**Background**

We sell rack-mounted uninterruptible power supplies (UPS). They are too heavy to hang from their front panel, so each needs a mounting kit that carries it in a 19-inch four-post rack. Racks differ in depth, and installers work in narrow aisles. One kit is to go with every model in the range, about 30,000 a year.

**Goals**

- Fit any rack with 500 to 680 mm clear between front and rear posts, set by hand without tools.
- Carry a 90 kg UPS whose centre of mass lies up to 250 mm behind the front posts.
- Before the UPS is in, withstand a 200 N pull or sideways push by hand without coming apart or staying bent.
- Hold the installed UPS against a 200 N forward pull.
- Let the UPS be released with a screwdriver and drawn out to the front while its supports stay in the rack.
- Weigh no more than 4 kg.

**Constraints**

- Rack to EIA-310 / IEC 60297: hole columns 465.1 mm apart, panel width 482.6 mm, clear opening 450 mm. Posts are painted, with square holes at 6.35, 38.1, 50.8 and 82.55 mm above the unit line. Screws are M5.
- The UPS is 440 mm wide and 85 mm high. Each side has four M4 threads near the front, 25 mm apart in depth and 44 mm in height.
- Kit and UPS together stay within two rack units (88.9 mm), also under load.
- The supports must be electrically bonded to the posts without separate earth leads.
- Dry indoor equipment rooms.
- The maker is a general metalware firm with machining, welding, laser cutting, press brakes, presses and assembly. Suppliers offer painting, plating, castings, mouldings, extrusions and standard hardware.

---

**What the rack and the UPS leave me**

The posts fix the width. The UPS is 440 mm wide in a 450 mm opening, so 5 mm a side is left for whatever stands beside it. In height, 88.9 less 85 leaves 3.9 mm for anything underneath.

I rate the pair at 100 kg to keep a reserve over the 90 kg asked. Each side then carries 490 N. With the centre of mass 250 mm back and the posts 680 mm apart, the rear post takes 490 × 250 / 680 = 180 N a side and the front post the rest.

**Two ledges instead of a shelf**

A shelf would carry the UPS well. But a floor of 445 × 680 mm in 1.5 mm steel weighs 3.6 kg, and two 80 mm sides bring it to 4.8 kg, before anything makes it adjustable. That breaks the 4 kg limit.

Two separate rails need only a narrow ledge each. The ledge is 27 mm wide and 2.5 mm thick, and reaches 24.5 mm under the chassis. The rails' upright webs stand 445 mm apart and guide the UPS as it slides in.

Only the front section has a ledge, which runs from 30 to 420 mm behind the post and so well past the centre of mass. A ledge on the rear section would have to pass under the first one, below the unit line.

**A length that is set by hand**

Two overlapping plates clamped by screws in slots would adjust too, but they need a tool beside the neighbouring post. I let the halves slide in each other and leave the final hold to the posts, which fix the length once both ends are screwed down.

The rear section is a shallow channel, 73.2 mm high, lying against the outside of the front web. Three tabs and a lower hook support it from below, and an upper hook holds it from above. Their turned-up or turned-down edges keep it from moving sideways. Height play is 0.3 mm.

The front section is 420 mm long and the rear 423 mm. Pushed in, the rear section's shoulder meets the upper hook at 426.5 mm. Drawn out, a catch on the upper runner meets a stop tab at 757 mm, with 86 mm still overlapping.

**The force in the overlap**

The rear post's reaction bends the overlap, and the hooks and tabs resist it as a couple. At 680 mm the channel's front end lies on the third tab, 160 mm ahead of the upper hook's end. The tab takes 180 × 260 / 160 = 293 N and the hook 473 N. At 757 mm the rear post takes only 162 N, but the lever shrinks to 75 mm, and the forces grow to 728 and 890 N.

That growth decides the last support. The three tabs are lanced from the web and stay in the ledge's plane, each under a window, so their load must travel along the ledge to the window's ends. The fourth is therefore cut from the ledge and folded directly from the web. An 11 mm strip of ledge runs on beside it.

I estimate 190 to 280 MPa at the hooks' roots at full length. In 2 mm sheet this would rise by (2.5 / 2)² to as much as 440 MPa, so the rails are 2.5 mm S355MC, which yields at 355 MPa. This cold-forming grade also takes the 1.25 mm inside radius of the folds.

In plain bending the rest is lightly loaded. Above the third window, 61 mm of web sees 180 N × 430 mm / 1,550 mm³ = 50 MPa. The ledge has 180 mm of unbroken fold. With all the load at its inner edge it sees 490 × 27 / (180 × 2.5² / 6) = 71 MPa.

**One rear section for both sides**

The front sections must be mirror images, because their ledges face each other. The rear section can be symmetric about its middle line. I give its flange four nuts at an even 22.2 mm. Every second one meets a rack hole, 44.45 mm apart, whichever way up the piece is. Two idle nuts per section save a second set of tools.

**Ears that hold but do not carry**

An angle of 2 mm DC01 on each side of the UPS stops it from sliding out. Its long leg passes between chassis and web, making 444 mm over both ears in 445 mm, so its M4 screws are countersunk. Its short leg takes the upper two rack holes and is cut away around the screws in the lower two, which hold the rail. Undoing the four front ear screws frees the UPS while the rails stay.

If one ear takes the whole 200 N pull, its short leg sees 200 × 9.55 / (43 × 2² / 6) = 67 MPa, against at least 140 MPa yield.

**Stamping 30,000 kits**

This volume pays for dies, and lanced tabs and short lips are die work. The front sections are blanked and then formed in two hits. The first lances the tabs, frees the lower hook and wipes flange, lip and hooks. The second wipes the ledge, while cams turn the hooks' edges and pierce the flange. A tab unfolded has to fit its own window, which is 17.5 mm high for that reason.

The rear sections also take two forming hits. Their nut holes end only 0.4 mm from the fold, so they are pierced after folding, and the nuts' seats are coined flat. The ears come from a progressive die.

All sheet pieces are zinc plated, 8 µm, and passivated black. Powder coat of about 70 µm on the four sliding faces would use up 0.28 of the 0.3 mm play, and would crack where the stop tab is bent afterwards.

**Bought parts**

Sixteen M5 clinch nuts let every post screw be driven from outside the posts. A bag holds 12 M5 screws, eight M4 countersunk screws, eight washers that centre the rail screws in the square holes, and eight toothed washers that bite through paint to bond each section.

**Order of assembly**

Plate the pieces and press four nuts into each flange. Slide each rear section in from behind until its catch has passed the stop tab's place, then bend the tab in under the runner. The halves are now captive. Run each rail through its travel, then pack it with the ears and screws.

**Check against the brief**

- **Post spacing, 500 to 680 mm by hand:** met, with 426.5 to 757 mm. Sliding effort is to be tested.
- **90 kg:** to be tested. The sums above are comfortable, but local peaks at tab and hook roots may reach yield above about 700 mm at 100 kg. There is little margin there. Hooks that give way could drop the UPS, so the front section and its upper hook must run on 60 mm: at 757 mm the hook then takes 162 × 277 / 135 + 162 = 494 N, and the shortest length becomes 486.5 mm.
- **200 N pull on a rail:** to be tested. The catch is 3.75 mm wide and sees about 205 MPa: 200 × 3.6 / 3.9 in bending, plus 21 in tension.
- **200 N sideways on an empty rail:** to be tested. At full length I estimate a 14 mm bow under 200 N, and the runners' edges may keep a slight set. The runners must be wider; how much has to be worked out, as the hooks grow with them.
- **200 N on the installed UPS:** met by the ear sum, at 67 MPa.
- **Release to the front:** met, by undoing the ears' four M5 screws; the 444 mm over the ears then slide out between webs 445 mm apart.
- **4 kg:** met as drawn, at about 3.3 kg without the bag; the longer front sections add some 0.3 kg. Each millimetre of extra runner width adds about 0.03 kg, so the total must be summed again, bag included, once that width is set.
- **Rack pattern and UPS width:** met at the nominal column spacing, with 0.5 mm a side beside the ears. That is less than racks vary, so in the narrowest ones the rails are set outward in the square holes, with plain 13 mm washers, which the bag lacks, in place of the centring ones. Eight must be added.
- **Two rack units:** met empty, with 85.9 mm of height for the chassis. Missed under load: the ledge starts only 0.45 mm above the unit line, and at 100 kg I estimate 0.5 mm of sag already at 600 mm. At full length its inner edge drops an estimated 2.2 mm, so 1.8 mm enters the next unit. Thinner sheet would free some height but sag more. The ledge must sit higher, in the 0.9 mm left above the chassis, and the sag at 680 mm and 90 kg be worked out anew.
- **Bonding:** to be tested on painted posts.
- **Dry rooms:** met by the 8 µm of zinc, which loses at most 0.1 µm a year there (ISO 9223, class C1).

One more weak spot is the end nuts. The two-unit height leaves them 5.9 mm from the flange's edge where 7.1 mm is advised. They are pressed in a nest that supports the edge, and their torque-out needs a test.

**Hooks too short, ledge too low**

The model that follows has none of these changes yet. The longer front section, the higher ledge and the wider runners hold up release; the washers only join the bag.

design.py (build123d, millimetres) builds the pieces and their assembly, and ends with product, the parts list, where each made piece names the folder of its shop programs. Its other words: bodies: what moves as one, the first standing still; joins: how the copies of a body hold; joints: a tree, each at 0 in the pose drawn; stops: copies that meet at the end of a range; order: each copy with the way it comes from, and how far; show: about six seconds of the product at work; stands: false if it is held, hung or bolted down; mounted: what a wall, door or bench holds; set: formed after fitting; beside: lies by the product; part_of: the larger machine; carries: the load of its use; yearly: how many are made in a year; spec: the ratings, loads, sizes and flows of such a product.

FILE: design.py
from math import pi

from build123d import *


# In each piece x = 0 is the face toward the UPS, +x is outward (-x in the mirrored left ones) and +y rearward.
T, EAR_T = 2.5, 2  # sheet of the rails and of the ears
R, EAR_R = T / 2, EAR_T / 2  # inside radius of the folds
BEND, EAR_BEND = T + R, EAR_T + EAR_R
K = 0.38  # the neutral line in a fold, as a share of the thickness
CORNER_R, RELIEF = 2, T
PLAY, HEIGHT_PLAY = 0.2, 0.3  # between the webs, and of the runners between tabs and hook

# Rack to EIA-310 / IEC 60297: 19 inch, 2U
U = 44.45
RACK_COLUMNS, RACK_PANEL = 465.1, 482.6
RACK_PATTERN = (-38.1, -6.35, 6.35, 38.1)
BETWEEN_WEBS, UPS_WIDTH = 445, 440  # as installed: 1 to spare over both ears

# Self-clinching nut M5, for the screws through the posts; the end nuts are set in a nest that holds the flange's edge
NUT_THREAD, NUT_HOLE, NUT_SHANK, NUT_D, NUT_H = 5, 6.4, 0.9, 8.7, 2
NUT_X = (RACK_COLUMNS - BETWEEN_WEBS) / 2  # front and rear, on the rack's columns
NUT_SEAT = 9  # coined flat where a rear nut reaches into the fold

# Front section; on its ledge a UPS may be 85.9 high in 2U, or 130.4 in 3U
FRONT_L, HEIGHT = 420, 88
FLANGE_W, FLANGE_R = 17, 5
FRONT_HOLES = [HEIGHT / 2 + z for z in RACK_PATTERN]
REAR_PITCH = U / 2  # every second rear nut meets a rack hole, either way up
TRACK_Z = FRONT_HOLES[0] + 1.5 * REAR_PITCH
TRACK_H, TRACK_W = 2 * TRACK_Z, 14
NOSE_L, NOSE_H, SHOULDER_L = 65, 81, 18
LEDGE_W, LEDGE_Y, LEDGE_R = 27, 30, 8
LIP_W, LIP_Y, LIP_R = 10, 70, 3
HOOK_Y, SLIT, TIP_H = 340, 5, 6  # hooks and tabs are turned over by TIP_H
STOP_L, STOP_H, STOP_W = 6, 2 * BEND + R, 7.5  # the stop tab, at the upper hook's front end, is turned in under the runner
NICK_H = BEND + R / 2  # what is left of the hook's edge beside the stop tab
TAB_LENGTHS, TAB_END, TAB_PITCH = (32, 51, 51, 51), 105, 97
*TABS, LOWER_HOOK = [(TAB_END + i * TAB_PITCH - length, TAB_END + i * TAB_PITCH) for i, length in enumerate(TAB_LENGTHS)]
WINDOWS, WINDOW_H = [(y0 - RELIEF, y1 + RELIEF) for y0, y1 in TABS], TRACK_W + TIP_H - T  # a tab unfolded fills its window
TAB_SLOTS = [y for y0, y1 in TABS for y in (y0 - RELIEF / 2, y1 + RELIEF / 2)]
GAP, GAP_W, GAP_R = (LOWER_HOOK[0] - SLIT, LOWER_HOOK[1] + SLIT), 16, 4  # the last tab bears the joint, so it is cut from the ledge and folded from the web

# Rear section, symmetric about its middle line, so that one piece serves both sides
REAR_L, REAR_X = 423, T + PLAY
REAR_NUT_X = NUT_X - REAR_X
REAR_HOLES = [(i - 1.5) * REAR_PITCH for i in range(4)]
CHANNEL_H, RUNNER_W = TRACK_H - 2 * T - HEIGHT_PLAY, 7.5
END_W, END_H, END_L = FLANGE_W - REAR_X, TRACK_H, 6.5
WAIST_H, WAIST_L, WAIST_R = 63, 72, 3
TONGUE_H, NOTCH_L, NOTCH_W = 53, 15, 3
CATCH_Y, CATCH_H = 3.5, 7  # each runner's nose, this far behind the tongue's, is turned in: it rides over the tabs and meets the stop tab
RUNNER_Y, RUNNER_Z = CATCH_Y + BEND + R - REAR_L, CHANNEL_H / 2 - BEND  # where a runner's fold begins

EAR_H, EAR_L, EAR_CORNER_R = 84, 56, 1.5
EAR_W = (RACK_PANEL - UPS_WIDTH) / 2
EAR_RACK_Z = [z + EAR_H - HEIGHT for z in FRONT_HOLES]
SLOT_X, SLOT_L, SLOT_W = (RACK_COLUMNS - UPS_WIDTH) / 2 + 1, 9.5, 6.5  # over the rack's upper two holes, their spare length outward
NOTCH_X, NOTCH_H, NOTCH_R, CUT_H = 5, 14, 6, 11  # room for the rail's two screws, on centring washers of 13
EAR_HOLE, EAR_HOLES_Y, EAR_HOLE_PITCH = 5.5, 36.5, (25, 44)
EAR_SINK = 8  # sinks an M4 screw to DIN 965 flush: its head is 7.5 across
EAR_HOLES = [(EAR_HOLES_Y + i * EAR_HOLE_PITCH[0] / 2, EAR_H / 2 + j * EAR_HOLE_PITCH[1] / 2) for i in (-1, 1) for j in (-1, 1)]

SPAN = 698
SHORTEST, LONGEST = FRONT_L + END_L, HOOK_Y - T - CATCH_Y + REAR_L
RIGHT_X, RIGHT_Y = 62, -20
LEFT_EAR_AT, RIGHT_EAR_AT = (-173, 272, 0), (-150, 265, 0)
RATED_KG, HAND_N = 100, 250


def deduction(t, radius):
    """What a square fold takes off its two outside lengths."""
    return 2 * (radius + t) - pi / 2 * (radius + K * t)


def folded(t, radius, *corners):
    """Section of folded sheet, by the corners of its right-hand face and their radius."""
    with BuildSketch() as section:
        with BuildLine():
            FilletPolyline(*corners, radius=radius)
            offset(amount=t, side=Side.LEFT)
        make_face()
    return section.sketch


def lengthwise(section, y0, y1):
    """Adds a section in x and z, from y0 to y1."""
    extrude(Plane.XZ.offset(-y0) * section, amount=y1 - y0, dir=(0, 1, 0))


def upright(section, z0, z1):
    """Adds a section in x and y, from z0 to z1."""
    extrude(Plane.XY.offset(z0) * section, amount=z1 - z0, dir=(0, 0, 1))


def across(section, x0, x1):
    """Adds a section in y and z, from x0 to x1."""
    extrude(Plane.YZ.offset(x0) * section, amount=x1 - x0, dir=(1, 0, 0))


def patch(u0, u1, v0, v1, radius=0, mode=Mode.ADD):
    """Rectangle by its edges."""
    with Locations(((u0 + u1) / 2, (v0 + v1) / 2)):
        if radius:
            RectangleRounded(abs(u1 - u0), abs(v1 - v0), radius, mode=mode)
        else:
            Rectangle(abs(u1 - u0), abs(v1 - v0), mode=mode)


def round_off(sketch, radius, *corners):
    fillet([sketch.vertices().sort_by_distance(corner)[0] for corner in corners], radius)


def edges_at(part, along, axis, value):
    """The edges that run along one axis and lie at a value of another."""
    return part.edges().filter_by(along).filter_by_position(axis, value - 0.01, value + 0.01)


def front_web():
    """The flat between the folds, with reliefs where the ledge, the lip and the hook begin."""
    top = TRACK_H - BEND
    with BuildSketch() as web:
        Polygon((BEND, 0), (LEDGE_Y - RELIEF, 0), (LEDGE_Y - RELIEF, BEND), (FRONT_L, BEND), (FRONT_L, top), (NOSE_L, top),
                (NOSE_L, NOSE_H), (SHOULDER_L, NOSE_H), (BEND + R, HEIGHT), (BEND, HEIGHT), align=None)
        round_off(web, CORNER_R, (NOSE_L, NOSE_H))
        round_off(web, SHOULDER_L, (SHOULDER_L, NOSE_H))
        with Locations((LEDGE_Y - RELIEF / 2, BEND)):
            Circle(RELIEF / 2, mode=Mode.SUBTRACT)
        patch(NOSE_L, LIP_Y, top - R, HEIGHT, R, Mode.SUBTRACT)
        with Locations((HOOK_Y - SLIT / 2, top)):
            Circle(SLIT / 2, mode=Mode.SUBTRACT)
    return web.sketch


def top_fold(*corners):
    """Section of the lip or a hook, by its outer corners from the free edge on."""
    return folded(T, BEND, *corners, (0, TRACK_H), (0, TRACK_H - BEND - R))


def hook_reach(*legs):
    """How far a hook with these further legs stands out while they are level."""
    return TRACK_W + sum(leg - deduction(T, R) for leg in legs)


def make_front_section_right(finished=True, pierced=True):
    """Not finished: as the wiping die leaves it, with the hooks' edges and the stop tab still level."""
    if finished:
        hook, nick = (top_fold((TRACK_W, TRACK_H - depth), (TRACK_W, TRACK_H)) for depth in (TIP_H, NICK_H))
        stop = top_fold((TRACK_W - STOP_W, TRACK_H - STOP_H), (TRACK_W, TRACK_H - STOP_H), (TRACK_W, TRACK_H))
    else:
        hook, nick, stop = (top_fold((hook_reach(*legs), TRACK_H)) for legs in ([TIP_H], [NICK_H], [STOP_H, STOP_W]))
    with BuildPart() as front:
        # Flange for the front post, and the web
        upright(folded(T, BEND, (0, BEND + R), (0, 0), (FLANGE_W, 0)), 0, HEIGHT)
        fillet(edges_at(front, Axis.Y, Axis.X, FLANGE_W), FLANGE_R)
        across(front_web(), 0, T)
        # Ledge that carries the UPS
        lengthwise(folded(T, BEND, (-LEDGE_W, 0), (T, 0), (T, BEND + R)), LEDGE_Y, FRONT_L)
        fillet(edges_at(front, Axis.Z, Axis.X, -LEDGE_W), LEDGE_R)
        # Lip over the rear section
        lengthwise(top_fold((LIP_W, TRACK_H)), LIP_Y, HOOK_Y - SLIT)
        fillet(edges_at(front, Axis.Z, Axis.X, LIP_W), LIP_R)
        # Tabs: lanced from the web, they stay in the ledge's plane and turn up beside the lower runner
        with BuildSketch(Plane.YZ.offset(T)):
            for y0, y1 in WINDOWS:
                patch(y0, y1, -T, WINDOW_H, R)
        extrude(amount=-BEND, mode=Mode.SUBTRACT)
        for y0, y1 in TABS:
            lengthwise(folded(T, BEND, (-R, 0), (TRACK_W, 0), (TRACK_W, TIP_H)), y0, y1)
        with Locations(*[(-R, y) for y in TAB_SLOTS]):
            Hole(RELIEF / 2, depth=T)
        # Lower hook, in a gap of the ledge; the die can't reach the back of its fold, which is drawn square
        with BuildSketch():
            patch(-GAP_W, GAP_W, *GAP, GAP_R)
        extrude(amount=BEND, mode=Mode.SUBTRACT)
        with Locations(Plane.YZ), Locations((GAP[0] + SLIT / 2, BEND), (GAP[1] - SLIT / 2, BEND)):
            Hole(SLIT / 2, depth=T)
        lengthwise(hook.mirror(Plane.XZ.offset(-TRACK_Z)), *LOWER_HOOK)
        with BuildSketch(mode=Mode.PRIVATE) as back:
            Polygon((0, 0), (BEND, 0), (0, BEND), align=None)
        lengthwise(back.sketch, *LOWER_HOOK)
        fillet(edges_at(front, Axis.X, Axis.Z, TIP_H).filter_by_position(Axis.X, BEND, TRACK_W), CORNER_R)
        # Upper hook, and the stop tab, which a nick parts from its edge
        lengthwise(stop, HOOK_Y, HOOK_Y + STOP_L)
        lengthwise(nick, HOOK_Y + STOP_L, HOOK_Y + STOP_L + RELIEF)
        lengthwise(hook, HOOK_Y + STOP_L + RELIEF, FRONT_L)
        if pierced:
            with Locations(Plane.XZ), Locations(*[(NUT_X, z) for z in FRONT_HOLES]):
                Hole(NUT_HOLE / 2, depth=T)
    return front.part


def make_front_section_left():
    return make_front_section_right().mirror(Plane.YZ)


def rear_web():
    """The flat between the folds: short shoulders and a waist at the rear, a notched tongue at the front."""
    waist, tongue = WAIST_H / 2, TONGUE_H / 2
    with BuildSketch() as web:
        Polygon((-BEND, 0), (-BEND, END_H / 2), (-END_L, END_H / 2), (-END_L, waist), (-WAIST_L, waist), (-WAIST_L, RUNNER_Z),
                (RUNNER_Y, RUNNER_Z), (RUNNER_Y, tongue), (-REAR_L, tongue), (-REAR_L, 0), align=None)
        round_off(web, R, (-END_L, END_H / 2), (-WAIST_L, waist))
        round_off(web, WAIST_R, (-END_L, waist))
        with Locations((RUNNER_Y, tongue + NOTCH_W / 2)):
            SlotOverall(2 * (NOTCH_L - REAR_L - RUNNER_Y), NOTCH_W, mode=Mode.SUBTRACT)
        round_off(web, CORNER_R, (-REAR_L, tongue), (RUNNER_Y, tongue + NOTCH_W))
        mirror(about=Plane.XZ)
    return web.sketch


def make_rear_section(pierced=True):
    top, nose = CHANNEL_H / 2, CATCH_Y - REAR_L
    with BuildPart() as rear:
        # Flange for the rear post, and the web
        upright(folded(T, BEND, (END_W, 0), (0, 0), (0, -BEND - R)), -END_H / 2, END_H / 2)
        fillet(edges_at(rear, Axis.Y, Axis.X, END_W), FLANGE_R)
        across(rear_web(), 0, T)
        # Upper runner and its catch, then the lower ones
        lengthwise(folded(T, BEND, (RUNNER_W, top), (0, top), (0, RUNNER_Z - R)), RUNNER_Y, -WAIST_L)
        fillet(edges_at(rear, Axis.Z, Axis.X, RUNNER_W).sort_by(Axis.Y)[-1], CORNER_R)
        across(folded(T, BEND, (RUNNER_Y, top), (nose, top), (nose, top - CATCH_H)), BEND, RUNNER_W)
        mirror(about=Plane.XY)
        # Seats and holes for the nuts
        with Locations(Plane.XZ.offset(T)), Locations(*[(REAR_NUT_X, z) for z in REAR_HOLES]):
            Cylinder(NUT_SEAT / 2, NUT_H, align=(Align.CENTER, Align.CENTER, Align.MIN), mode=Mode.SUBTRACT)
            if pierced:
                Hole(NUT_HOLE / 2, depth=T)
    return rear.part


def ear_flange():
    """The ear's short leg, seen from the front."""
    with BuildSketch() as flange:
        patch(0, EAR_W, 0, EAR_H)
        for z0, z1 in (-NOTCH_H, CUT_H), (EAR_RACK_Z[1] - NOTCH_H / 2, EAR_RACK_Z[1] + NOTCH_H / 2):
            patch(NOTCH_X, EAR_W + NOTCH_H, z0, z1, NOTCH_R, Mode.SUBTRACT)
        fillet(flange.vertices().group_by(Axis.X)[-1], EAR_CORNER_R)
        with Locations(*[(SLOT_X, z) for z in EAR_RACK_Z[2:]]):
            SlotOverall(SLOT_L, SLOT_W, mode=Mode.SUBTRACT)
    return flange.sketch


def make_ear_right():
    with BuildPart() as ear:
        upright(folded(EAR_T, EAR_BEND, (0, EAR_L), (0, 0), (EAR_W, 0)), 0, EAR_H)
        extrude(Plane.XZ * ear_flange(), amount=EAR_L, dir=(0, 1, 0), mode=Mode.INTERSECT)
        fillet(edges_at(ear, Axis.X, Axis.Y, EAR_L), EAR_CORNER_R)
        with Locations(Plane.YZ.offset(EAR_T)), Locations(*EAR_HOLES):
            CounterSinkHole(EAR_HOLE / 2, EAR_SINK / 2, depth=EAR_T, counter_sink_angle=90)
    return ear.part


def make_ear_left():
    return make_ear_right().mirror(Plane.YZ)


def make_clinch_nut():
    with BuildPart() as nut:
        with BuildSketch():
            Circle(NUT_D / 2)
        extrude(amount=NUT_H)
        with BuildSketch():
            Circle(NUT_HOLE / 2)
        extrude(amount=-NUT_SHANK)
        Hole(NUT_THREAD / 2)
    return nut.part


if __name__ == "__main__":
    rear, nut = make_rear_section(), make_clinch_nut()
    left, right = Location(), Location((RIGHT_X, RIGHT_Y, 0))
    left_rear = left * Location((-REAR_X, SPAN, TRACK_Z), (0, 180, 0))
    right_rear = right * Location((REAR_X, SPAN, TRACK_Z))
    assembly = Compound(children=[
        left * make_front_section_left(),  # Front rail section left-1
        right * make_front_section_right(),  # Front rail section right-1
        left_rear * rear,  # Rear rail section-1
        right_rear * rear,  # Rear rail section-2
        Location(LEFT_EAR_AT) * make_ear_left(),  # Ear left-1
        Location(RIGHT_EAR_AT) * make_ear_right(),  # Ear right-1
        *[rail * Location((way * NUT_X, T, z), (-90, 0, 0)) * nut for rail, way in ((left, -1), (right, 1)) for z in FRONT_HOLES],  # Clinch nut
        *[end * Location((REAR_NUT_X, -T, z), (90, 0, 0)) * nut for end in (left_rear, right_rear) for z in REAR_HOLES],  # Clinch nut
    ])

FINISH = "blackened steel"  # zinc plate, passivated black
RAIL = {"material": "structural steel S355", "grade": "S355MC to EN 10149-2", "finish": FINISH}  # only this cold-forming grade folds at half its thickness
EAR = {"material": "steel DC01", "finish": FINISH}
FRONTS, REARS, EARS = ["Front rail section left-1", "Front rail section right-1"], ["Rear rail section-1", "Rear rail section-2"], ["Ear left-1", "Ear right-1"]
RAILS = list(zip(("left", "right"), FRONTS, REARS))
NUTS = {copy: [f"Clinch nut-{4 * i + n}" for n in (1, 2, 3, 4)] for i, copy in enumerate(FRONTS + REARS)}
SCREWED = [*NUTS[FRONTS[0]][:2], *NUTS[FRONTS[1]][:2], *NUTS[REARS[0]][1::2], *NUTS[REARS[1]][::2]]  # the upper front nuts take the ears' screws
CLEAR = 10

product = {
    "name": "UPS rack rail kit",
    "yearly": 30000,  # a kit goes with each rack UPS of several models
    "part_of": "19-inch four-post rack",
    # The installer's bag is left out: 12 screws M5, 8 washers that centre them in the posts' square holes, 8 toothed washers
    # that bite through paint and passivation and so bond each section to its post, and 8 ear screws M4 to DIN 965
    "pieces": {
        "Front rail section left": {"folder": "front_section_left", "set": True, **RAIL},
        "Front rail section right": {"folder": "front_section_right", "set": True, **RAIL},
        "Rear rail section": {"folder": "rear_section", **RAIL},
        "Ear left": {"folder": "ear_left", **EAR},
        "Ear right": {"folder": "ear_right", **EAR},
        "Clinch nut": {"bought": "CLINCH M5"},
    },
    "bodies": {"front": FRONTS, **{f"{side} rear": [rear, *NUTS[rear]] for side, _, rear in RAILS}},
    # The nuts are clinched: they hold by the sheet that flows into their undercut, not by interference
    "joins": [[nut, copy, "press"] for copy, nuts in NUTS.items() for nut in nuts],
    # The length is set by hand, and kept by the two posts that the rail is screwed to
    "joints": [{"name": f"{side} length", "type": "slide", "on": "front", "moves": f"{side} rear", "at": at, "axis": [0, 1, 0],
                "range": [SHORTEST - SPAN, LONGEST - SPAN]}
               for side, at in (("left", [-REAR_X, HOOK_Y, TRACK_Z]), ("right", [RIGHT_X + REAR_X, RIGHT_Y + HOOK_Y, TRACK_Z]))],
    "stops": [{"joint": f"{side} length", "at": end - SPAN, "between": [rear, front]} for side, front, rear in RAILS for end in (SHORTEST, LONGEST)],
    "order": [
        {"put": FRONTS},
        {"put": NUTS[FRONTS[0]] + NUTS[FRONTS[1]], "from": [0, 1, 0], "travel": CLEAR},
        *[{"group": side, "steps": [{"put": [rear]}, {"put": NUTS[rear], "from": [0, -1, 0], "travel": CLEAR}]} for side, _, rear in RAILS],
        # Each rear section slides in through the hooks until its catch is past the stop tab, which is then turned in
        *[{"put": [f"@{side}"], "path": [[0, y, 0] for y in (LONGEST - SPAN, STOP_L, FRONT_L - HOOK_Y + CLEAR)]} for side, _, _ in RAILS],
        {"put": EARS, "from": [0, 0, 1], "travel": HEIGHT},  # packed loose
    ],
    "show": [
        {"move": {"left length": SHORTEST - SPAN, "right length": SHORTEST - SPAN}, "seconds": 1.8},
        {"move": {"left length": LONGEST - SPAN}, "seconds": 1.6},
        {"move": {"right length": LONGEST - SPAN}, "seconds": 1.6},
        {"move": {"left length": 0, "right length": 0}, "seconds": 1},
    ],
    "stands": False,
    "mounted": SCREWED,
    "beside": EARS,  # in use they are screwed to the UPS
    "carries": [{"on": FRONTS, "newtons": RATED_KG * 9.81}],
    "spec": {
        "size": [None, None, HEIGHT],
        "grams": 3300,
        "rated_kg": RATED_KG,
        "loads": [*[{"joint": f"{side} length", "newtons": HAND_N} for side, _, _ in RAILS],
                  {"on": FRONTS[0], "newtons": HAND_N, "way": [-1, 0, 0], "at": [0, FRONT_L, TRACK_Z]}],
        "mates": [[copy, "rack 19 rail"] for copy in FRONTS + REARS] + [[copy, "rack 19 2U"] for copy in EARS],
    },
}
